**Kick-off: bare frame for a 5-inch FPV racing and freestyle quadcopter**

Our customers are small shops that build ready-to-fly quadcopters flown through video goggles. They buy the frame bare, fit their own equipment and carry spares to the field. We expect to sell 600 frames a year.

**What it must take**
- Four 2207 or 2306 motors: four M3 screws on a 16 mm circle, with an 8 mm shaft clip underneath. Each pulls up to 16 N.
- 5-inch propellers (127 mm across), clear of each other and of the frame.
- Flight electronics on a 30.5 or 20 mm square, M3, up to 17 mm tall with their mounts.
- A video transmitter on a 20 mm square, or a 25.5 mm wide unit up to 30 mm long without usable holes.
- A pilot's camera in 28 mm wide adapters with M2 screws. Its body is up to 22 mm high and 14 mm deep and pivots at its middle. It tilts from level to 25 degrees up.
- A 230 g battery on top, under two straps up to 16 mm wide, and a 150 g action camera at the front. Both see 8 g at full throttle.

**Targets**
- Motor diagonal: 240 mm at most.
- Bare frame: 170 g at most.
- A hard landing puts 100 N on one arm's tip. The arm should survive.
- A pilot changes a broken arm in the field within five minutes, with one hand tool, leaving the electronics in place.
- Wires run along the arms, and solder joints may touch the frame. It must not cut or short them.
- Use is outdoors, on wet grass and dust, from 0 to 40 °C.

**Cost**
- 30 euros for parts and fitting, and 3 euros for a spare arm. Shops compare spare-arm prices first.

Processes and suppliers are open. If targets conflict, say which one gives way.

## Design

**1. What loads the frame**

The frame has no powered joint. Four cases matter:
- 16 N up at each motor.
- 100 N up at one arm's tip.
- 2.3 N × 8 = 18.4 N from the battery.
- 1.5 N × 8 = 12 N from the action camera.

The knock loads the arms hardest. The arm change settles the layout.

**2. Where the rotors stand**

I put the motors on a 215 mm diagonal, with the arms 52 degrees from the centre line. Fore and aft, the rotors are 215 × cos 52° = 132.4 mm apart, which leaves 5.4 mm between 127 mm propellers. Seen from above, the discs pass the camera cage's washers by about 2 mm.

A square X at the same diagonal puts each rotor 76 mm from the centre line. Its disc then reaches to 12.5 mm, over a cage that is 19 mm wide on each side. At the 240 mm limit a square X does clear, but each arm is 12.5 mm longer and its root moment 17% higher. The wide X wins.

**3. An arm that leaves without the electronics**

A one-piece floor with four arms has the fewest parts, but one broken arm means stripping the whole craft. I use four loose arms, clamped between a main plate above and an X-shaped brace below. Each has two M3 screws from below.

- The outer screw, 34.6 mm from the centre, ends in a press nut in the main plate.
- The inner screw ends in a sleeve nut that reaches down into an open fork in the arm's root.
- Take out the outer screw, ease the inner one half a turn, and the arm slides outwards. With a closed hole round the sleeve, all eight screws and the brace would have to come off.
- The fork is 4.4 mm wide on a 4.2 mm sleeve. The roots are mitred, 0.1 mm apart.
- The fork lies off the arm's axis, so two arms are fitted turned over. One spare fits every corner.

The sleeve is 7.5 mm long. The arm screw takes the lower 3.5 mm of thread. The upper 4 mm is free for a 20 mm stack, which an arm change doesn't turn.

**4. Arm material: where the targets conflict**

At the outer screw the arm is 17 mm wide, less a 3.2 mm hole, and 5 mm thick. Its section modulus is 13.8 × 5² / 6 = 57.5 mm³.
- Thrust: 16 N × 72.9 mm / 57.5 = 20 MPa.
- Knock, 126 mm out: 100 N × 91.4 mm / 57.5 = 159 MPa.

Choices:
- **Carbon and epoxy sheet**, about 600 MPa along its fibres, bears both. It is dear for a 3 euro arm, and it conducts.
- **Aluminium 7075** bears both, but with such arms the frame would weigh roughly 200 g.
- **Phenolic laminate** is cheap, light and insulating. At about 100 MPa it bears the thrust but breaks under the knock.
- **Phenolic at 8 mm** brings the knock down to 62 MPa. It adds 4 × 1,800 mm² × 3 mm × 1.4 g/cm³ = 30 g, which takes a 150 g frame past 170 g.

I choose 5 mm glass and epoxy sheet. It insulates and bears about 340 MPa, twice what the knock asks across the section. At the edge of the screw hole, though, the bending stress roughly doubles, to some 320 MPa. Over 5 mm phenolic it adds 4 × 1,800 mm² × 5 mm × 0.45 g/cm³ = 16 g, about half of what 8 mm phenolic would add. It is dearer than phenolic and wears cutters faster, so the spare arm has to be priced against the 3 euros. If it comes out above them, the price gives way, not the knock.

Phenolic is also soft, about 7 GPa. At a mean width of 15 mm and 5 mm thick, thrust would lift the motor 16 × 72.9³ / (3 × 7,000 × 156) = 1.9 mm. Glass and epoxy has about 20 GPa, which brings this down to 0.7 mm. The arm's end then slopes about 0.8 degrees, which moves a propeller 25 mm above it roughly 0.3 mm inwards.

**5. A floor that holds the arm nuts**

The main plate is 3 mm thick. The sleeve nuts' flanges lie flush in it, with 2 mm of plate beneath. Four countersunk nylon M3 screws stand up from below as posts on the 30.5 mm square. Their heads lie 0.3 mm inside the plate, so an arm slides past them. Holes through arm and brace let a key reach them. Steel screws would stand 3.9 mm bare above the nuts as drawn, where a live joint could touch them.

In the tail are a 20 mm square of holes and two cable-tie slots. A tied unit has 34.7 mm between the standoffs.

**6. A camera cage without brackets**

Two 2.5 mm side plates stand on edge, 28 mm apart on four cross standoffs. Two tabs of the main plate pass through each, so no angle brackets are needed.

The main plate's nose is 28.25 mm wide, 0.25 mm more than the standoffs are long. The cage screws therefore spring the side plates onto the nose. With nose and standoffs together 0.15 mm off, 0.1 mm of squeeze remains. At the full 0.25 mm the grip in phenolic is roughly 40 N, an estimate to be tested.

The camera turns about an M2 hole, with a second pair of screws in arc slots. These allow 4 degrees down to 28 degrees up.

**7. A lid that hooks in**

The top plate is 2.5 mm thick and stands on five 20 mm standoffs. Hooks on the side plates reach over its front edge and two lugs enter it from below, so the front corners need no screws.

A battery pressing midway between the middle and front standoffs gives 18.4 N × 59 mm / 4 = 271 N mm. Even over that span's narrowest section, about 19 mm between windows and slots, that is 14 MPa. An embossed rubber pad stops the battery sliding.

**8. Making 600 sets**

All the plates are routed from sheet. A single 6,000 euro moulding tool would add 10 euros a frame in the first year.

- Windows have corner radii of 0.9 mm or more, so a 1.6 mm cutter can follow them.
- Tab slots get drilled corner reliefs, so that square tabs seat.
- Outer edges are chamfered 0.4 mm to spare the wires, and 0.2 mm on the top plate.
- The pad is cut with a steel-rule die from self-adhesive sheet.
- Bought: steel M3 screws and nuts, knurled aluminium standoffs, aluminium washers, nylon stack parts, and a roll of PVC insulating tape for each box, which isn't in the parts list yet.

Every screw takes a 2 mm hexagon key. The nylon nuts take a 5.5 mm driver.

**9. Order of assembly**

1. Press the eight nuts into the main plate from above.
2. Fit the stack screws, then spacers, washers, hexagon spacers and nuts.
3. Screw on the five body standoffs.
4. Fit one side plate with its cross standoffs, then the other. Tighten the lowest cage screws last.
5. Lay in the arms and brace. Start the inner screws, then the outer ones. Tighten to 0.8 N m with thread locker.
6. Push the top plate under the hooks with its tail 20 degrees up, swing it down and fit five screws at 0.6 N m.
7. Stick on the pad.

Motor wires lie along the arms to the stack. The battery lead leaves through the open side.

Which metal a live joint can reach depends on the shop's equipment. Once that is in, and before a battery is first connected, the shop puts two layers of the tape over every standoff, nut and screw within reach of a joint. Nuts that a board would cover get theirs before it goes on. The arm screws end 0.5 mm above their press nuts, so the tape there is looked at after each arm change and renewed if it is worn.

**10. Check against the brief**

- Motor seats: met, 16 mm circle with an 8.6 mm clip hole.
- 16 N thrust: met in the arm, 20 MPa. Main plate, brace and vibration are to be tested.
- Propeller clearance: met at rest, 5.4 and about 2 mm. At full thrust about 1.7 mm may be left at the cage; to be tested.
- Diagonal: met, 215 mm.
- Mass: to be weighed. Phenolic arms and steel stack screws would make it 150 g. The arms add 16 g and the nylon screws save 4.5 g, so 162 g is specified, 8 g under the limit.
- 100 N knock: not shown yet. The arm sees 159 MPa against about 340, but some 320 at the edge of its outer screw hole. It is to be tested, and made wider there if it cracks. The arm passes the knock on to the phenolic main plate and brace, which are to be tested under it.
- Electronics: met, 20 mm of height for 17 mm, and both squares. The 30.5 mm posts come out for a 20 mm stack, with the arms and brace off. Nylon posts are weaker than steel ones; their hold in a crash is to be tested.
- Transmitter: met, both ways: the 20 mm square, and 34.7 mm for a tied unit 30 mm long.
- Pilot's camera: met, −4 to 28 degrees. A body 22 mm high and 14 mm deep sweeps 13.0 mm round its pivot, and the nearest standoff is 13.7 mm away. The low pivot limits bodies taller than 22 mm.
- Battery: met, 14 MPa in the top plate against about 100; the strap slots are 20 mm long.
- Action camera: met in the cross standoff, 12 N × 28 mm / 4 over 10 mm³ = 8 MPa, against about 275 for the aluminium. The camera's mount isn't part of the frame. The side plates, the nose and the cage's grip are to be tested.
- Arm change: electronics untouched, and one key if the motor's screws take it too, met. Five minutes is to be tested.
- Wires and solder joints: to be tested. The plates insulate and their outer edges are chamfered, but metal fasteners still conduct. The stack screws are nylon. All other metal that a live joint can reach must be under the tape from the box before a battery is connected, and no frame may fly without it.
- Damp, dust and temperature: to be tested. Routed phenolic edges take up water, and the frame stands on its arm screws' heads. A sealer for those edges has to be settled with the test.
- Cost: not costed. Before release the frame has to be priced against 30 euros and the spare arm against 3. Phenolic plates, one arm for all corners and no moulding tools serve it; the glass and epoxy arms work against it.

design.py (build123d, millimetres) builds the pieces and their assembly, and ends with product, the parts list, where each made piece names the folder of its shop programs. Its other words: bodies: what moves as one, the first standing still; joins: how the copies of a body hold; joints: a tree, each at 0 in the pose drawn; after: joints that move first; lifted: off the floor for this move; stops: copies that meet at the end of a range; order: each copy with the way it comes from, and how far; show: about six seconds of the product at work; comes_out: pulls right out; carries: the load of its use; yearly: how many are made in a year; spec: the ratings, loads, sizes and flows of such a product; turn: leaves its place by turning.

FILE: design.py
"""Five-inch freestyle quadcopter frame with quick-change arms. x forward, y left, z up."""
from math import atan2, cos, degrees, pi, radians, sin, sqrt

from build123d import *


# Layers
BRACE_T = 2
ARM_T = 5
MAIN_T = 3
BAY_H = 20
TOP_T = 2.5
SIDE_T = 2.5
PAD_T = 2
EDGE, TOP_CHAMFER = 0.4, 0.2  # chamfer round the plates, on both faces; the top plate and its strap slots have the smaller
RELIEF, RELIEF_R = 2.2, 0.9  # run and radius of the undercut beside a tab, sized for the cutter
TAB_R = 0.5
WINDOW_R = 0.9

# Fasteners
M3, M3_PITCH = 3, 0.5
M3_CORE = M3 - M3_PITCH
HOLE = 3.2
KEY_AF, KEY_DEPTH = 2, 1.2
LEAD_IN = 0.3
BUTTON_D, BUTTON_H, BUTTON_RIM, BUTTON_FLAT_D, BUTTON_DOME_R = 5.7, 1.65, 0.25, 2.6, 3.2  # ISO 7380
SUNK_D, SUNK_RIM = 6, 0.2  # DIN 7991
SINK_D = SUNK_D + 2 * SUNK_RIM  # a 90 degree countersink that takes the head flush
TOP_SINK_D = SUNK_D  # the top screws' rims stand proud, well below the pad; this leaves 1.5 of plate round each
STACK_SINK = 0.3  # the stack screws lie this far inside the main plate, clear of the sliding arms
STACK_SINK_D = SINK_D + 2 * STACK_SINK
OUTER_SCREW_L, INNER_SCREW_L, FOOT_SCREW_L, TOP_SCREW_L, CAGE_SCREW_L, STACK_SCREW_L = 12, 6, 8, 8, 10, 22
PRESS_NUT_D, PRESS_NUT_H, PRESS_NUT_SHANK, NUT_HOLE = 5.56, 1.5, 1.5, 4.2  # standard KF2-M3 broaching nut and its hole
# The inner nuts are sleeves that reach down into the arms' forks and end 0.5 short of the brace. The arm screw takes the
# lower 3.5 of the thread; the upper 4 is free for the post or screw of a 20 x 20 stack, which an arm change doesn't turn
SLEEVE_L, SLEEVE_FLANGE_D, SLEEVE_FLANGE_H = 7.5, 5.6, 1
NUT_SEAT_D, NUT_SEAT_H = 5.8, SLEEVE_FLANGE_H  # their flanges lie flush in the main plate

# Heights: the frame stands on the heads of its arm screws
BRACE_Z = BUTTON_H
ARM_Z = BRACE_Z + BRACE_T
MAIN_Z = ARM_Z + ARM_T
DECK_Z = MAIN_Z + MAIN_T
TOP_Z = DECK_Z + BAY_H
PAD_Z = TOP_Z + TOP_T

# Hole patterns
DIAGONAL = 215
ARM_ANGLE = 52  # from the centre line
MOTOR_R = DIAGONAL / 2
MOTOR_PCD = 16  # standard 16 x 16 M3 seat of 2207 and 2306 motors
STACK = 30.5  # standard flight stack, M3
SMALL_STACK = 20  # standard small flight stack, M3, fitted in place of the large one's posts; the sleeve nuts stand on it
OUTER_R = 34.6  # outer arm screw
QUADRANTS = [(1, -1), (-1, -1), (-1, 1), (1, 1)]
ARM_COS, ARM_SIN = cos(radians(ARM_ANGLE)), sin(radians(ARM_ANGLE))
STACK_HOLES = [(i * STACK / 2, j * STACK / 2) for i, j in QUADRANTS]
INNER_HOLES = [(i * SMALL_STACK / 2, j * SMALL_STACK / 2) for i, j in QUADRANTS]
OUTER_HOLES = [(i * OUTER_R * ARM_COS, j * OUTER_R * ARM_SIN) for i, j in QUADRANTS]
TAIL_POST, MID_POST, NOSE_POST = (-68.3, 8.1), (-28.6, 15.2), (30.4, 0)
POST_HOLES = [*[(x, j * y) for x, y in (TAIL_POST, MID_POST) for j in (-1, 1)], NOSE_POST]
CAGE_W = 28  # standard camera bay; 19 to 22 mm cameras go in with their 28 mm adapters

# Arm, along its own axis from the middle of the frame. Outlines are corners: (x, y, radius).
ARM_ROOT, ARM_ROOT_HALF = 5, 10
ARM_EDGE = [(ARM_ROOT, ARM_ROOT_HALF, 0), (84.5, 6, 45), (100.7, 11.4, 5), (107.7, 9.5, 8), (115, 11, 9), (123, 6.5, 18)]
ARM_TIP = (128.8, 0, 4)
MITRE_GAP = 0.1  # between neighbouring roots
FORK_W, FORK_LEAD = NUT_HOLE + 0.2, 0.6  # the fork that takes the sleeve nut, and the lead-in radius at its mouth
SHAFT_HOLE = 8.6  # clears the clip on the motor shaft
TIP_HOLE, TIP_HOLE_AT = 6, 118.7

# Brace
BRACE_HALF, BRACE_END = 8.2, 42.6
BRACE_END_R, BRACE_FRONT_R, BRACE_SIDE_R = 7.5, 8, 4.5

# Main plate
TAIL_EDGE = [(-78.6, 5.8, 3), (-73.8, 8.4, 2.5), (-71.1, 12.6, 3), (-66.9, 12.6, 4)]
MAIN_EDGE = [(-58.5, 15.5, 25), (-31.3, 18, 8), (-29.8, 31.5, 8), (-19.3, 37.2, 7), (0, 15.2, 7.5), (19.3, 37.2, 7),
             (29, 31, 7), (28.4, 20.5, 4)]
SHOULDER_X, SHOULDER_Y = 36.8, 15.5  # the side plates stop here
NOSE_X = 71.8
# The cage is a clamp. Its side plates meet the nose before they meet the standoffs, and the cage screws spring them in until they
# are tight on both. That grips the nose with roughly 40 N in phenolic, or 16 N if nose and standoffs together are 0.15 off
NOSE_GRIP = 0.25  # the side plates are drawn flat on the nose, half of this off each end of the standoffs
NOSE_W = CAGE_W + NOSE_GRIP
TAB_XS, TAB_L = (49.3, 65.5), 6.2
CHEVRON_TIPS, CHEVRON_HALF, CHEVRON_L, CHEVRON_NOTCH = (-47, -61.8), 6.1, 14.5, 8.6
TAIL_WINDOW = [(-74.3, 0, 1.5), (-70.8, 3.6, 6), (-62.3, 4.7, WINDOW_R), (-66.3, 0, WINDOW_R)]
NOSE_WINDOW = [(55, 0, WINDOW_R), (61, 5.9, WINDOW_R), (66, 5.9, WINDOW_R)]
TIE_WINDOW = [(0, 11.7, WINDOW_R), (2.8, 16.1, WINDOW_R), (-2.8, 16.1, WINDOW_R)]
VTX_X, VTX, VTX_HOLE = -45.7, 20, 2.6  # standard 20 x 20 video transmitter
# Slots for a 2.5 cable tie. It straps down a transmitter without 20 x 20 holes, such as a 25.5 x 25.5 unit up to 34 long,
# between the middle and the tail standoffs
VTX_SLOT_AT, VTX_SLOT_L, VTX_SLOT_W = (-43.3, 13), 3.1, 2.5

# Top plate and pad
TOP_EDGE = [(-58.5, 15.3, 20), (-35, 17.4, 10), (-29.2, 20.9, 6), (-24, 18.7, 10), (11, 19, 60), (24, 20.7, 60), (35.2, 20.7, 5)]
TOP_STOP_X, TOP_STOP_Y, TOP_STOP_R = 38.2, 17.2, 2  # the edge that lies under the hooks
EAR_X, EAR_Y, EAR_R, NOTCH_X, NOTCH_Y = 41.3, 7, 2, 36.6, 4.5
LUG_X, LUG_L, LUG_H = 28.1, 4.6, 2  # the side plate's tab in the top plate
LUG_PLAY, LUG_LAND, LUG_SLOPE = 0.15, 0.3, 0.6  # play at each end; above a land its front leans back, and draws the top plate under the hook
STRAP_SLOTS, STRAP_L, STRAP_W = [(-4.4, 14.9), (-42.8, 13.2)], 20, 1.8  # straps to 18 wide; wider ones go round the plate
TIE_X, TIE_PITCH, TIE_HOLE = -67.8, (9.7, 7.8), 2.3
TOP_WINDOWS = [
    [(-57.5, 0, 3), (-54.5, 4.6, 8), (-40.3, 7.4, WINDOW_R), (-47.3, 0, WINDOW_R)],
    [(-40.8, 0, WINDOW_R), (-34.6, 6.2, WINDOW_R), (-25.8, 6.2, WINDOW_R), (-32, 0, WINDOW_R)],
    [(-26.3, 0, WINDOW_R), (-20.1, 6.2, WINDOW_R), (-15.4, 6.2, WINDOW_R)],
]
CROSS_X = 3.1  # four triangles round a diagonal cross
CROSS_END, CROSS_SIDE = (3.5, 12.8, 8.6), (2, 8.7, 6.5)  # distance of the apex, distance of the base, half the base
PAD_X, PAD_L, PAD_W, PAD_R = -20.2, 80, 23.4, 1.5
PIP_PITCH, PIP_W, PIP_H = 1.5, 0.9, 0.15  # the sheet is bought embossed with diagonal rows of square pips

# Side plate: x as in the frame, heights from the top of the main plate
CAGE_HOLES = [(71.7, 31.8), (48.9, 25), (76.3, 4.4), (56.9, -5.9)]
HEEL_X, KEEL, KEEL_R = 32.7, -4.9, 1.2
SIDE_EDGE = [(52.6, KEEL, 3), (55.3, -9.1, 2.8), (58.7, -9.1, 2.8), (61.4, KEEL, 3), (69.5, KEEL, 8), (86.7, 7.7, 6), (87.6, 20, 30),
             (80.5, 32.2, 16), (73.2, 36.1, 6), (42.8, 26.7, 2), (40.3, 29.2, 0.8), (37, 26.6, 7)]
SLOT_PLAY = 0.05  # on each side, wherever one plate keys into another
HOOK_X, HOOK_Z = 35.3, BAY_H + TOP_T + SLOT_PLAY  # the hook's level underside lies over the top plate
THROAT_X = TOP_STOP_X + 2 * SLOT_PLAY  # the top plate is pushed home against this wall
SEAT_X, SEAT_R, THROAT_DIP = 35.4, 2, 1.4  # ahead of the seat the floor falls away, so that the plate's nose can dip as it swings in
THROAT_HOLE = (THROAT_X - 0.3, HOOK_Z - 0.7)  # drilled relief for the top plate's upper corner
BACK_KNEE, BACK_R = 19, 3  # where the sloping back edge turns up into the lug
REAR_WINDOW = [(34.8, 15.5, 1), (57, 19.2, 1.2), (61.2, 4.1, 1.5), (40, 4.1, 1.2)]
FRONT_WINDOW = [(65.6, 22.3, 1.2), (74.3, 25.6, 3), (78.6, 21, 10), (79.5, 14.3, 2), (70, 7.8, 1.2)]
# M2 camera screws. Bodies up to 22 high and 16 deep tilt through the whole slot; a full-size one, 26 high, only if it is 10 deep at most
CAMERA_AT, CAMERA_HOLE = (63.3, 14), 2.2
CAMERA_SLOT_R, CAMERA_SLOT_FROM, CAMERA_SLOT_ARC = 5.6, 86, 32
CORNER_HOLE, CORNER_SET = 1.6, 0.2  # drilled reliefs in the corners of the tab slots, sized for the cutter

# Standard knurled M3 standoffs and countersunk washers
STANDOFF_D, STANDOFF_EDGE = 5, 0.2
KNURL_TEETH, KNURL_ROW = 18, 1.2  # diamonds round the bar, and the step from row to row
KNURL_DEPTH, KNURL_FOOT, KNURL_FILL = 0.08, 0.04, 0.95  # their height, their foot in the bar and their share of the pitch
STANDOFF_THREAD = 7.5
WASHER_D, WASHER_H, WASHER_R = 7.8, 2.5, 0.5
WASHER_FOOT_D, WASHER_TAPER_H = 6.4, 1.2

# Stack posts
SPACER_D, SPACER_H = 6, 2.5
SHIM_D, SHIM_H = 7, 0.5  # standard M3 nylon washer
NYLON_BORE = 3.2
HEX_AF, HEX_CORNERS, HEX_H, HEX_TURN, NUT_H = 5.5, 6.4, 6, 10, 2.4
HEX_Z = DECK_Z + SPACER_H + SHIM_H
BOARD_ROOM = 4  # between the hexagon spacer and its nut
STACK_NUT_Z = HEX_Z + HEX_H + BOARD_ROOM


def mirrored(half):
    """The corners of a shape that is symmetric about the x axis, from those of one side."""
    return [*half, *[(x, -y, r) for x, y, r in reversed(half) if y]]


def rounded(corners):
    """A polygon with a radius of its own at each corner."""
    area = sum(a[0] * b[1] - b[0] * a[1] for a, b in zip(corners, corners[1:] + corners[:1]))
    with BuildSketch() as sketch:
        Polygon(*[(x, y) for x, y, _ in corners[::1 if area > 0 else -1]], align=None)
        for x, y, radius in corners:
            if radius:
                fillet(sketch.vertices().sort_by_distance((x, y, 0))[0], radius)
    return sketch.sketch


def relief(x, y, along, into):
    """The two corners that undercut an edge at y beside a wall at x."""
    return [(x, y + into * RELIEF, RELIEF_R), (x + along * RELIEF, y, RELIEF_R)]


def rims(plate):
    """The outer edges of both faces of a plate."""
    faces = plate.faces().sort_by(Axis.Z)
    return faces[0].outer_wire().edges() + faces[-1].outer_wire().edges()


def on_arm(x, y):
    """A point of the frame in the front left arm's own coordinates."""
    return x * ARM_COS + y * ARM_SIN, y * ARM_COS - x * ARM_SIN


def corner_holes(x, y, length, width):
    """Where the four corner reliefs of a tab slot are drilled."""
    return [(x + i * ((length - CORNER_HOLE) / 2 + CORNER_SET), y + j * (width / 2 - CORNER_SET)) for i, j in QUADRANTS]


FORK_AT = on_arm(SMALL_STACK / 2, SMALL_STACK / 2)
MOTOR_HOLES = [(MOTOR_R + MOTOR_PCD / 2 * cos(radians(a)), MOTOR_PCD / 2 * sin(radians(a))) for a in range(45, 360, 90)]
ARM_HOLES = [on_arm(STACK / 2, STACK / 2), (OUTER_R, 0), *MOTOR_HOLES]
VTX_HOLES = [(VTX_X + i * VTX / 2, j * VTX / 2) for i, j in QUADRANTS]
TIE_HOLES = [(TIE_X + i * TIE_PITCH[0] / 2, j * TIE_PITCH[1] / 2) for i, j in QUADRANTS]
LUG_SLOTS = [(LUG_X, j * (CAGE_W + NOSE_GRIP / 2 + SIDE_T) / 2, LUG_L + 2 * LUG_PLAY, SIDE_T + NOSE_GRIP + 2 * SLOT_PLAY) for j in (-1, 1)]
TAB_SLOTS = [(x, -MAIN_T / 2, TAB_L + 2 * SLOT_PLAY, MAIN_T + 2 * SLOT_PLAY) for x in TAB_XS]
SIDE_RELIEFS = [THROAT_HOLE, *[at for slot in TAB_SLOTS for at in corner_holes(*slot)]]
UPRIGHT = (Align.CENTER, Align.CENTER, Align.MIN)
HANGING = (Align.CENTER, Align.CENTER, Align.MAX)


def arm_outline():
    with BuildSketch() as sketch:
        add(rounded(mirrored([*ARM_EDGE, ARM_TIP])))
        # Mitred root: each arm keeps to its own quarter of the frame
        with Locations(on_arm(MITRE_GAP / 2, MITRE_GAP / 2)):
            Rectangle(DIAGONAL, DIAGONAL, rotation=-ARM_ANGLE, align=Align.MIN, mode=Mode.INTERSECT)
        # The fork slides onto the sleeve nut
        with Locations((0, FORK_AT[1])):
            SlotCenterToCenter(2 * FORK_AT[0], FORK_W, mode=Mode.SUBTRACT)
        fillet(sketch.vertices().group_by(Axis.X)[0], FORK_LEAD)
    return sketch.sketch


def make_arm():
    with BuildPart() as arm:
        extrude(arm_outline(), ARM_T)
        chamfer(rims(arm), EDGE)
        with BuildSketch():
            with Locations(ARM_HOLES):
                Circle(HOLE / 2)
            with Locations((MOTOR_R, 0)):
                Circle(SHAFT_HOLE / 2)
            with Locations((TIP_HOLE_AT, 0)):
                Circle(TIP_HOLE / 2)
        extrude(amount=ARM_T, mode=Mode.SUBTRACT)
    return arm.part


def brace_outline():
    with BuildSketch() as sketch:
        for angle in (ARM_ANGLE, -ARM_ANGLE):
            RectangleRounded(2 * BRACE_END, 2 * BRACE_HALF, BRACE_END_R, rotation=angle)
        fillet(sketch.vertices().filter_by_position(Axis.Y, -1, 1), BRACE_FRONT_R)
        fillet(sketch.vertices().filter_by_position(Axis.X, -1, 1), BRACE_SIDE_R)
    return sketch.sketch


def make_brace():
    with BuildPart() as brace:
        extrude(brace_outline(), BRACE_T)
        chamfer(rims(brace), EDGE)
        with Locations(INNER_HOLES + STACK_HOLES + OUTER_HOLES):
            Hole(HOLE / 2)
    return brace.part


def main_outline():
    side, tip = NOSE_W / 2, NOSE_W / 2 + SIDE_T
    nose = [(SHOULDER_X, SHOULDER_Y, TAB_R), *relief(SHOULDER_X, side, 1, -1)]
    for x in TAB_XS:
        back, front = x - TAB_L / 2, x + TAB_L / 2
        nose += [*relief(back, side, -1, -1)[::-1], (back, tip, TAB_R), (front, tip, TAB_R), *relief(front, side, 1, -1)]
    return rounded(mirrored([*TAIL_EDGE, *MAIN_EDGE, *nose, (NOSE_X, side, TAB_R)]))


def main_windows():
    with BuildSketch() as sketch:
        for x in CHEVRON_TIPS:
            add(rounded(mirrored([(x, 0, WINDOW_R), (x + CHEVRON_HALF, CHEVRON_HALF, WINDOW_R),
                                  (x + CHEVRON_L, CHEVRON_HALF, WINDOW_R), (x + CHEVRON_NOTCH, 0, WINDOW_R)])))
        add(rounded(mirrored(TAIL_WINDOW)))
        add(rounded(mirrored(NOSE_WINDOW)))
        for j in (-1, 1):
            add(rounded([(x, j * y, r) for x, y, r in TIE_WINDOW]))
            with Locations((VTX_SLOT_AT[0], j * VTX_SLOT_AT[1])):
                SlotOverall(VTX_SLOT_L, VTX_SLOT_W)
    return sketch.sketch


def make_main_plate():
    with BuildPart() as plate:
        extrude(main_outline(), MAIN_T)
        chamfer(rims(plate), EDGE)
        extrude(main_windows(), MAIN_T, mode=Mode.SUBTRACT)
        with Locations(Plane.XY.offset(MAIN_T)):
            with Locations(POST_HOLES):
                Hole(HOLE / 2)
            with Locations(VTX_HOLES):
                Hole(VTX_HOLE / 2)
            with Locations(OUTER_HOLES):
                Hole(NUT_HOLE / 2)
            with Locations(INNER_HOLES):
                CounterBoreHole(NUT_HOLE / 2, NUT_SEAT_D / 2, NUT_SEAT_H)
        # Countersunk from below for the stack screws
        with Locations(Rotation(180, 0, 0)), Locations(STACK_HOLES):
            CounterSinkHole(HOLE / 2, STACK_SINK_D / 2, counter_sink_angle=90)
    return plate.part


def top_outline():
    ear = CAGE_W / 2 - RELIEF_R
    nose = [(TOP_STOP_X, TOP_STOP_Y, TOP_STOP_R), (TOP_STOP_X, ear, RELIEF_R),
            (EAR_X, ear, EAR_R), (EAR_X, EAR_Y, EAR_R), (NOTCH_X, NOTCH_Y, EAR_R)]
    return rounded(mirrored([*TAIL_EDGE, *TOP_EDGE, *nose]))


def battery_window_corners():
    """The windows that the top plate and its pad share."""
    windows = [mirrored(half) for half in TOP_WINDOWS]
    for k in (-1, 1):
        apex, base, half = CROSS_END
        windows.append(mirrored([(CROSS_X + k * apex, 0, WINDOW_R), (CROSS_X + k * base, half, WINDOW_R)]))
        apex, base, half = CROSS_SIDE
        windows.append([(CROSS_X, k * apex, WINDOW_R), (CROSS_X + half, k * base, WINDOW_R), (CROSS_X - half, k * base, WINDOW_R)])
    return windows


def battery_windows():
    with BuildSketch() as sketch:
        for corners in battery_window_corners():
            add(rounded(corners))
    return sketch.sketch


def strap_slots():
    with BuildSketch() as sketch:
        with Locations([(x, j * y) for x, y in STRAP_SLOTS for j in (-1, 1)]):
            SlotOverall(STRAP_L, STRAP_W)
    return sketch.sketch


def tab_slots(slots):
    with BuildSketch() as sketch:
        for x, y, length, width in slots:
            with Locations((x, y)):
                RectangleRounded(length, width, RELIEF_R)
    return sketch.sketch


def make_top_plate():
    with BuildPart() as plate:
        extrude(top_outline(), TOP_T)
        extrude(strap_slots(), TOP_T, mode=Mode.SUBTRACT)
        chamfer(plate.faces().filter_by(Plane.XY).edges(), TOP_CHAMFER)
        for cut in (battery_windows(), tab_slots(LUG_SLOTS)):
            extrude(cut, TOP_T, mode=Mode.SUBTRACT)
        with Locations(Plane.XY.offset(TOP_T)):
            with Locations([at for slot in LUG_SLOTS for at in corner_holes(*slot)]):
                Hole(CORNER_HOLE / 2)
            with Locations(TIE_HOLES):
                Hole(TIE_HOLE / 2)
            with Locations(POST_HOLES):
                CounterSinkHole(HOLE / 2, TOP_SINK_D / 2, counter_sink_angle=90)
    return plate.part


def pip_places(face):
    """The staggered pips that lie wholly on a face of the pad."""
    step = PIP_PITCH / sqrt(2)
    along, across = int(PAD_L / 2 / step), int(PAD_W / 2 / step)
    grid = [(PAD_X + i * step, j * step, 0) for i in range(-along, along + 1) for j in range(-across, across + 1) if (i + j) % 2]
    return [at for at in grid if face.is_inside(at) and all(wire.distance_to(at) > PIP_PITCH / 2 for wire in face.wires())]


def make_battery_pad():
    # Self-adhesive rubber sheet
    with BuildPart() as pad:
        with BuildSketch() as blank:
            with Locations((PAD_X, 0)):
                RectangleRounded(PAD_L, PAD_W, PAD_R)
            add(battery_windows(), mode=Mode.SUBTRACT)
        extrude(amount=PAD_T - PIP_H)
        with BuildPart(mode=Mode.PRIVATE) as pip, Locations((0, 0, PAD_T)):
            Box(PIP_W, PIP_W, 2 * PIP_H, rotation=(0, 0, 45), align=HANGING)
        with Locations(pip_places(blank.face())):
            add(pip.part, clean=False)
    return pad.part


def side_outline():
    # The heel stands on the main plate, and the top plate lies on the seat between lug and hook
    back, front, stop = LUG_X - LUG_L / 2, LUG_X + LUG_L / 2, SHOULDER_X + SLOT_PLAY
    heel = [(HEEL_X, 0, TAB_R), *relief(stop, 0, -1, 1)[::-1], (stop, KEEL, KEEL_R)]
    hook = [(HOOK_X, HOOK_Z, TAB_R), (THROAT_X, HOOK_Z, RELIEF_R), (THROAT_X, BAY_H - THROAT_DIP, RELIEF_R), (SEAT_X, BAY_H, SEAT_R)]
    lug = [*relief(front, BAY_H, 1, -1)[::-1], (front, BAY_H + LUG_LAND, TAB_R), (front - LUG_SLOPE, BAY_H + LUG_H, TAB_R),
           (back, BAY_H + LUG_H, TAB_R), (back, BACK_KNEE, BACK_R)]
    return rounded([*heel, *SIDE_EDGE, *hook, *lug])


def side_windows():
    with BuildSketch() as sketch:
        add(rounded(REAR_WINDOW))
        add(rounded(FRONT_WINDOW))
        for turn in (0, 180):
            with BuildLine(mode=Mode.PRIVATE):
                arc = CenterArc(CAMERA_AT, CAMERA_SLOT_R, CAMERA_SLOT_FROM + turn, CAMERA_SLOT_ARC)
            SlotArc(arc, CAMERA_HOLE)
    return sketch.sketch


def make_side_plate():
    with BuildPart() as plate:
        extrude(side_outline(), SIDE_T)
        chamfer(rims(plate), EDGE)
        for cut in (side_windows(), tab_slots(TAB_SLOTS)):
            extrude(cut, SIDE_T, mode=Mode.SUBTRACT)
        with Locations(SIDE_RELIEFS):
            Hole(CORNER_HOLE / 2)
        with Locations(CAMERA_AT):
            Hole(CAMERA_HOLE / 2)
        with Locations(CAGE_HOLES):
            Hole(HOLE / 2)
    return plate.part


def knurl_tooth():
    """One diamond of the knurl: a pyramid that points along x, its foot sunk in the bar."""
    foot = STANDOFF_D / 2 - KNURL_DEPTH - KNURL_FOOT
    wide, long = KNURL_FILL * pi * foot / KNURL_TEETH, KNURL_FILL * KNURL_ROW
    with BuildPart() as tooth:
        with BuildSketch(Plane.YZ.offset(foot)) as base:
            Polygon((wide, 0), (0, long), (-wide, 0), (0, -long), align=None)
        loft([base.sketch.face(), Vertex(STANDOFF_D / 2, 0, 0)])
    return tooth.part


def standoff(length):
    """Diamond knurled, drilled through and tapped M3 from both ends."""
    tooth, rows = knurl_tooth(), int((length / 2 - STANDOFF_EDGE) / KNURL_ROW - KNURL_FILL)
    with BuildPart() as post:
        Cylinder(STANDOFF_D / 2 - KNURL_DEPTH, length, align=UPRIGHT)
        Hole(M3_CORE / 2)
        with Locations(Plane.XY.offset(length), Rotation(180, 0, 0)):
            CounterSinkHole(M3 / 2, M3 / 2 + STANDOFF_EDGE, STANDOFF_THREAD, 90)
        with Locations([Location((0, 0, length / 2 + k * KNURL_ROW), (0, 0, k * 180 / KNURL_TEETH)) for k in range(-rows, rows + 1)]):
            with PolarLocations(0, KNURL_TEETH):
                add(tooth, clean=False)
    return post.part


def make_body_standoff():
    return standoff(BAY_H)


def make_cage_standoff():
    return standoff(CAGE_W)


def make_cage_washer():
    with BuildPart() as washer:
        with BuildSketch(Plane.XZ):
            add(rounded([(0, 0, 0), (WASHER_FOOT_D / 2, 0, 0), (WASHER_D / 2, WASHER_TAPER_H, 0), (WASHER_D / 2, WASHER_H, WASHER_R), (0, WASHER_H, 0)]))
        revolve(axis=Axis.Z)
        with Locations((0, 0, WASHER_H)):
            CounterSinkHole(HOLE / 2, SINK_D / 2, counter_sink_angle=90)
    return washer.part


def screw_tip(length):
    return (0, -length), (M3 / 2 - LEAD_IN, -length), (M3 / 2, LEAD_IN - length)


def button_screw(length):
    with BuildPart() as screw:
        with BuildSketch(Plane.XZ):
            with BuildLine():
                crown, rim = (BUTTON_FLAT_D / 2, BUTTON_H), (BUTTON_D / 2, BUTTON_RIM)
                Polyline(crown, (0, BUTTON_H), *screw_tip(length), (M3 / 2, 0), (BUTTON_D / 2, 0), rim)
                RadiusArc(rim, crown, -BUTTON_DOME_R)
            make_face()
        revolve(axis=Axis.Z)
        with BuildSketch(Plane.XY.offset(BUTTON_H)):
            RegularPolygon(KEY_AF / 2, 6, major_radius=False)
        extrude(amount=-KEY_DEPTH, mode=Mode.SUBTRACT)
    return screw.part


def sunk_screw(length):
    with BuildPart() as screw:
        with BuildSketch(Plane.XZ):
            Polygon((0, 0), *screw_tip(length), (M3 / 2, (M3 - SINK_D) / 2), (SUNK_D / 2, -SUNK_RIM), (SUNK_D / 2, 0), align=None)
        revolve(axis=Axis.Z)
        with BuildSketch():
            RegularPolygon(KEY_AF / 2, 6, major_radius=False)
        extrude(amount=-KEY_DEPTH, mode=Mode.SUBTRACT)
    return screw.part


def make_outer_arm_screw():
    return button_screw(OUTER_SCREW_L)


def make_inner_arm_screw():
    return button_screw(INNER_SCREW_L)


def make_standoff_screw():
    return button_screw(FOOT_SCREW_L)


def make_top_screw():
    return sunk_screw(TOP_SCREW_L)


def make_cage_screw():
    return sunk_screw(CAGE_SCREW_L)


def make_stack_screw():
    return sunk_screw(STACK_SCREW_L)


def make_press_nut():
    # The shank's knurl, 4.68 across, cuts its own way into the laminate; it is drawn at the size of the hole
    with BuildPart() as nut:
        Cylinder(PRESS_NUT_D / 2, PRESS_NUT_H, align=UPRIGHT)
        Cylinder(NUT_HOLE / 2, PRESS_NUT_SHANK, align=HANGING)
        ends = nut.edges().sort_by(Axis.Z)
        chamfer([ends[0], ends[-1]], LEAD_IN)
        Hole(M3 / 2)
    return nut.part


def make_sleeve_nut():
    # Knurled under the flange like the press nut, smooth where the fork slides on it; the knurl is drawn at the size of the hole
    with BuildPart() as nut:
        Cylinder(SLEEVE_FLANGE_D / 2, SLEEVE_FLANGE_H, align=UPRIGHT)
        Cylinder(NUT_HOLE / 2, SLEEVE_L - SLEEVE_FLANGE_H, align=HANGING)
        chamfer(nut.edges().sort_by(Axis.Z)[0], LEAD_IN)
        Hole(M3 / 2)
    return nut.part


def ring(diameter, height):
    with BuildPart() as part:
        Cylinder(diameter / 2, height, align=UPRIGHT)
        Hole(NYLON_BORE / 2)
    return part.part


def hexagon(height):
    with BuildPart() as part:
        Cylinder(HEX_CORNERS / 2, height, align=UPRIGHT)
        chamfer(part.edges().filter_by(GeomType.CIRCLE), LEAD_IN)
        with BuildSketch():
            RegularPolygon(HEX_AF / 2, 6, major_radius=False)
        extrude(amount=height, mode=Mode.INTERSECT)
        Hole(M3 / 2)
    return part.part


def make_round_spacer():
    return ring(SPACER_D, SPACER_H)


def make_stack_washer():
    return ring(SHIM_D, SHIM_H)


def make_hex_spacer():
    return hexagon(HEX_H)


def make_stack_nut():
    return hexagon(NUT_H)


def arm_place(i, j):
    """The four arms are one piece; two of them lie turned over."""
    heading = Rotation(0, 0, degrees(atan2(j * ARM_SIN, i * ARM_COS)))
    return Pos(0, 0, ARM_Z) * heading * (Location() if i == j else Location((0, 0, ARM_T), (180, 0, 0)))


def from_below(holes, z):
    return [Location((x, y, z), (180, 0, 0)) for x, y in holes]


def from_above(holes, z, turn=0):
    return [Location((x, y, z), (0, 0, turn)) for x, y in holes]


def on_cage(out):
    """The eight places on the cage's cross axes, facing outward: first the right side, then the left."""
    return [Location((x, j * out, DECK_Z + z), (-90 * j, 0, 0)) for j in (-1, 1) for x, z in CAGE_HOLES]


if __name__ == "__main__":
    arm, side_plate = make_arm(), make_side_plate()
    body_standoff, cage_standoff, cage_washer = make_body_standoff(), make_cage_standoff(), make_cage_washer()
    outer_screw, inner_screw = make_outer_arm_screw(), make_inner_arm_screw()
    standoff_screw, top_screw = make_standoff_screw(), make_top_screw()
    cage_screw, stack_screw, press_nut, sleeve_nut = make_cage_screw(), make_stack_screw(), make_press_nut(), make_sleeve_nut()
    round_spacer, stack_washer, hex_spacer, stack_nut = make_round_spacer(), make_stack_washer(), make_hex_spacer(), make_stack_nut()
    assembly = Compound(children=[
        Location((0, 0, MAIN_Z)) * make_main_plate(),  # Main plate-1
        Location((0, 0, BRACE_Z)) * make_brace(),  # Brace-1
        Location((0, 0, TOP_Z)) * make_top_plate(),  # Top plate-1
        Location((0, 0, PAD_Z)) * make_battery_pad(),  # Battery pad-1
        *[arm_place(i, j) * arm for i, j in QUADRANTS],  # Arm
        Location((0, -NOSE_W / 2, DECK_Z), (90, 0, 0)) * side_plate,  # Side plate-1
        Location((0, NOSE_W / 2 + SIDE_T, DECK_Z), (90, 0, 0)) * side_plate,  # Side plate-2
        *[place * body_standoff for place in from_above(POST_HOLES, DECK_Z)],  # Body standoff
        *[Location((x, CAGE_W / 2, DECK_Z + z), (90, 0, 0)) * cage_standoff for x, z in CAGE_HOLES],  # Cage standoff
        *[place * cage_washer for place in on_cage(NOSE_W / 2 + SIDE_T)],  # Cage washer
        *[place * cage_screw for place in on_cage(NOSE_W / 2 + SIDE_T + WASHER_H)],  # Cage screw
        *[place * outer_screw for place in from_below(OUTER_HOLES, BRACE_Z)],  # Outer arm screw
        *[place * inner_screw for place in from_below(INNER_HOLES, BRACE_Z)],  # Inner arm screw
        *[place * press_nut for place in from_above(OUTER_HOLES, DECK_Z)],  # Press nut
        *[place * sleeve_nut for place in from_above(INNER_HOLES, DECK_Z - NUT_SEAT_H)],  # Sleeve nut
        *[place * standoff_screw for place in from_below(POST_HOLES, MAIN_Z)],  # Standoff screw
        *[place * top_screw for place in from_above(POST_HOLES, PAD_Z + SUNK_RIM)],  # Top screw
        *[place * stack_screw for place in from_below(STACK_HOLES, MAIN_Z + STACK_SINK)],  # Stack screw
        *[place * round_spacer for place in from_above(STACK_HOLES, DECK_Z)],  # Round spacer
        *[place * stack_washer for place in from_above(STACK_HOLES, DECK_Z + SPACER_H)],  # Stack washer
        *[place * hex_spacer for place in from_above(STACK_HOLES, HEX_Z, HEX_TURN)],  # Hex spacer
        *[place * stack_nut for place in from_above(STACK_HOLES, STACK_NUT_Z)],  # Stack nut
    ])


def copies(piece, *numbers):
    return [f"{piece}-{n}" for n in numbers]


def all_of(piece, count):
    return copies(piece, *range(1, count + 1))


def sunk(length):
    thread = {"male": True, "d": M3, "pitch": M3_PITCH, "from": [0, 0, (M3 - SINK_D) / 2], "to": [0, 0, -length]}
    return {"bought": f"DIN 7991 M3x{length} countersunk socket screw", "material": "steel", "finish": "blackened steel", "threads": [thread]}


def tapped(start, end):
    return {"male": False, "d": M3, "pitch": M3_PITCH, "from": [0, 0, start], "to": [0, 0, end]}


def laminate(folder, colour):
    return {"folder": folder, "material": LAMINATE, "finish": f"{colour} plastic"}


def anodised(name, colour, *threads):
    return {"bought": name, "material": ALUMINIUM, "finish": f"{colour} anodised aluminium", "threads": list(threads)}


def knurled(length):
    return anodised(f"knurled aluminium standoff M3 x {length}, {STANDOFF_D} across, tapped at both ends", "#d4149c",
                    tapped(0, STANDOFF_THREAD), tapped(length, length - STANDOFF_THREAD))


def nylon(name, *threads):
    return {"bought": name, "material": "PA6", "finish": "black plastic", "threads": list(threads)}


def screw_joints(kind, places, z, axis, span, **more):
    return [{"name": f"{name} {kind}", "type": "screw", "on": "frame", "moves": f"{name} {kind}", "at": [x, y, z], "axis": axis,
             "pitch": M3_PITCH, "range": span, **more} for name, (x, y) in zip(ARM_NAMES, places)]


def all_four(kind, value):
    return {f"{name} {kind}": value for name in ARM_NAMES}


GLASS = "FR4 glass and epoxy laminate"
LAMINATE = "phenolic laminate"
ALUMINIUM = "aluminium 6061-T6"
ARM_NAMES = ["front right", "rear right", "rear left", "front left"]
ARM_WAYS = [[i * ARM_COS, j * ARM_SIN, 0] for i, j in QUADRANTS]
NUTS = all_of("Press nut", 4) + all_of("Sleeve nut", 4)
ARM_PULL = 45  # the root is clear of the brace
DEGREES_A_MM = 360 / M3_PITCH
OUTER_OUT, INNER_OUT = (OUTER_SCREW_L + 1) * DEGREES_A_MM, (INNER_SCREW_L + 1) * DEGREES_A_MM
EASED = 180  # half a turn of the inner screw unclamps the fork
NUT_DOWN, NUT_UP = -BOARD_ROOM * DEGREES_A_MM, (TOP_Z - STACK_NUT_Z - NUT_H) * DEGREES_A_MM
MOTOR_THRUST, BATTERY_WEIGHT, ACTION_CAMERA_WEIGHT = 16, 2.3, 1.5  # newtons
FULL_THROTTLE_G = 8
TIP_KNOCK, KNOCK_R = 100, 126  # newtons of a hard landing on one arm, and their distance from the middle
TOP_SWING, TOP_PIVOT = 20, [HOOK_X + TAB_R, 0, PAD_Z - TOP_T / 3]  # turned so far under the hooks' tips, the top plate is off the lugs
UP, DOWN, LEFT, RIGHT = [0, 0, 1], [0, 0, -1], [0, 1, 0], [0, -1, 0]

product = {
    "name": "5-inch FPV quadcopter frame",
    "yearly": 600,
    "pieces": {
        "Main plate": laminate("main_plate", "#2f74b5"),
        "Brace": laminate("brace", "#35343a"),
        "Top plate": laminate("top_plate", "#3d3a42"),
        "Arm": {**laminate("arm", "#45434b"), "material": GLASS},
        "Side plate": laminate("side_plate", "#40699a"),
        "Battery pad": {"folder": "battery_pad", "material": "rubber", "finish": "#353239 rubber"},
        "Body standoff": knurled(BAY_H),
        "Cage standoff": knurled(CAGE_W),
        "Cage washer": anodised(f"countersunk aluminium washer M3, {WASHER_D} x {WASHER_H}", "#0e9ad0"),
        "Outer arm screw": {"bought": f"ISO7380 M3x{OUTER_SCREW_L}", "finish": "blackened steel"},
        "Inner arm screw": {"bought": f"ISO7380 M3x{INNER_SCREW_L}", "finish": "blackened steel"},
        "Standoff screw": {"bought": f"ISO7380 M3x{FOOT_SCREW_L}", "finish": "blackened steel"},
        "Top screw": sunk(TOP_SCREW_L),
        "Cage screw": sunk(CAGE_SCREW_L),
        "Stack screw": nylon(f"nylon countersunk socket screw M3x{STACK_SCREW_L}", *sunk(STACK_SCREW_L)["threads"]),
        "Press nut": {"bought": "KF2-M3 broaching press nut with knurled shank", "material": "steel", "finish": "#55545a steel",
                      "threads": [tapped(PRESS_NUT_H, -PRESS_NUT_SHANK)]},
        "Sleeve nut": {"bought": f"flanged press-in sleeve nut M3, {NUT_HOLE} x {SLEEVE_L}, knurled under the flange, tapped through", "material": "steel",
                       "finish": "blackened steel", "threads": [tapped(SLEEVE_FLANGE_H, SLEEVE_FLANGE_H - SLEEVE_L)]},
        "Round spacer": nylon("nylon spacer 3.2 x 6 x 2.5"),
        "Stack washer": {"bought": "NYLON M3", "finish": "black plastic"},
        "Hex spacer": nylon("nylon hexagon spacer M3 x 6, tapped through", tapped(0, HEX_H)),
        "Stack nut": nylon("nylon hexagon nut M3", tapped(0, NUT_H)),
    },
    "bodies": {
        "frame": ["Main plate-1"],
        **{f"{name} {piece.lower()}": [f"{piece}-{n}"]
           for piece in ("Arm", "Outer arm screw", "Inner arm screw", "Stack nut") for n, name in enumerate(ARM_NAMES, 1)},
    },
    # Screws are tightened to 0.8 N m in the press and sleeve nuts and 0.6 N m in the standoffs. Both take medium thread locker,
    # the nylon threads none; it is not listed as a join
    "joins": [
        *[[nut, "Main plate-1", "press"] for nut in NUTS],
        ["Battery pad-1", "Top plate-1", "glue"],
    ],
    # The frame is sold without motors, boards or cables, so it has no drives. All that moves is set by hand:
    # an arm slides out once its outer screw is out and its inner one eased, and the stack nuts run down onto a board.
    "joints": [
        *screw_joints("outer arm screw", OUTER_HOLES, BRACE_Z, DOWN, [0, OUTER_OUT], comes_out=True, lifted=True),
        *screw_joints("inner arm screw", INNER_HOLES, BRACE_Z, DOWN, [0, INNER_OUT], comes_out=True, lifted=True),
        *[{"name": f"{name} arm", "type": "slide", "on": "frame", "moves": f"{name} arm", "at": [x, y, ARM_Z + ARM_T / 2], "axis": way,
           "range": [0, ARM_PULL], "after": {f"{name} outer arm screw": OUTER_OUT, f"{name} inner arm screw": EASED}, "comes_out": True, "lifted": True}
          for name, (x, y), way in zip(ARM_NAMES, INNER_HOLES, ARM_WAYS)],
        *screw_joints("stack nut", STACK_HOLES, STACK_NUT_Z, UP, [NUT_DOWN, NUT_UP]),
    ],
    "stops": [{"joint": f"{name} stack nut", "at": at, "between": [f"Stack nut-{n}", other]}
              for n, name in enumerate(ARM_NAMES, 1) for at, other in ((NUT_DOWN, f"Hex spacer-{n}"), (NUT_UP, "Top plate-1"))],
    "order": [
        {"put": ["Main plate-1"]},
        {"put": NUTS, "from": UP, "travel": 10},
        {"put": all_of("Stack screw", 4), "from": DOWN, "travel": 30},
        {"put": all_of("Round spacer", 4), "from": UP, "travel": 25},
        {"put": all_of("Stack washer", 4), "from": UP, "travel": 25},
        {"put": all_of("Hex spacer", 4), "from": UP, "travel": 25},
        {"put": all_of("Stack nut", 4), "from": UP, "travel": 15},
        {"put": all_of("Body standoff", 5), "from": UP, "travel": 25},
        {"put": all_of("Standoff screw", 5), "from": DOWN, "travel": 15},
        {"put": ["Side plate-1"], "from": RIGHT, "travel": 30},
        {"put": all_of("Cage standoff", 4), "from": LEFT, "travel": 40},
        {"put": copies("Cage washer", 1, 2, 3, 4), "from": RIGHT, "travel": 15},
        {"put": copies("Cage screw", 1, 2, 3, 4), "from": RIGHT, "travel": 20},
        {"put": ["Side plate-2"], "from": LEFT, "travel": 30},
        {"put": copies("Cage washer", 5, 6, 7, 8), "from": LEFT, "travel": 15},
        {"put": copies("Cage screw", 5, 6, 7, 8), "from": LEFT, "travel": 20},
        *[{"put": [arm], "from": DOWN, "travel": 15} for arm in all_of("Arm", 4)],
        {"put": ["Brace-1"], "from": DOWN, "travel": 15},
        {"put": all_of("Inner arm screw", 4), "from": DOWN, "travel": 20},
        {"put": all_of("Outer arm screw", 4), "from": DOWN, "travel": 20},
        {"put": ["Top plate-1"], "turn": {"at": TOP_PIVOT, "axis": LEFT, "angle": TOP_SWING},
         "from": [-cos(radians(TOP_SWING)), 0, sin(radians(TOP_SWING))], "travel": 40},
        {"put": all_of("Top screw", 5), "from": UP, "travel": 15},
        {"put": ["Battery pad-1"], "from": UP, "travel": 15},
    ],
    "show": [
        {"move": {**all_four("outer arm screw", OUTER_OUT), **all_four("inner arm screw", EASED)}, "seconds": 1.2},
        {"move": all_four("arm", ARM_PULL), "seconds": 1.5},
        {"move": all_four("arm", 0), "seconds": 1.5},
        {"move": {**all_four("outer arm screw", 0), **all_four("inner arm screw", 0)}, "seconds": 1.2},
        {"move": all_four("stack nut", NUT_DOWN), "seconds": 1},
    ],
    "carries": [{"on": ["Battery pad-1"], "newtons": BATTERY_WEIGHT}],
    "spec": {
        "grams": 162,
        "mates": [["Main plate-1", f"holes {STACK}"], ["Main plate-1", f"holes {SMALL_STACK}"], ["Arm-1", f"PCD {MOTOR_PCD}"]],
        "loads": [
            *[{"on": arm, "newtons": MOTOR_THRUST, "way": UP, "at": [MOTOR_R * way[0], MOTOR_R * way[1], MAIN_Z]}
              for arm, way in zip(all_of("Arm", 4), ARM_WAYS)],
            {"on": "Arm-1", "newtons": TIP_KNOCK, "way": UP, "at": [KNOCK_R * ARM_WAYS[0][0], KNOCK_R * ARM_WAYS[0][1], ARM_Z]},
            {"on": "Battery pad-1", "newtons": BATTERY_WEIGHT * FULL_THROTTLE_G, "way": DOWN},
            {"on": "Cage standoff-1", "newtons": ACTION_CAMERA_WEIGHT * FULL_THROTTLE_G, "way": DOWN},
        ],
    },
}
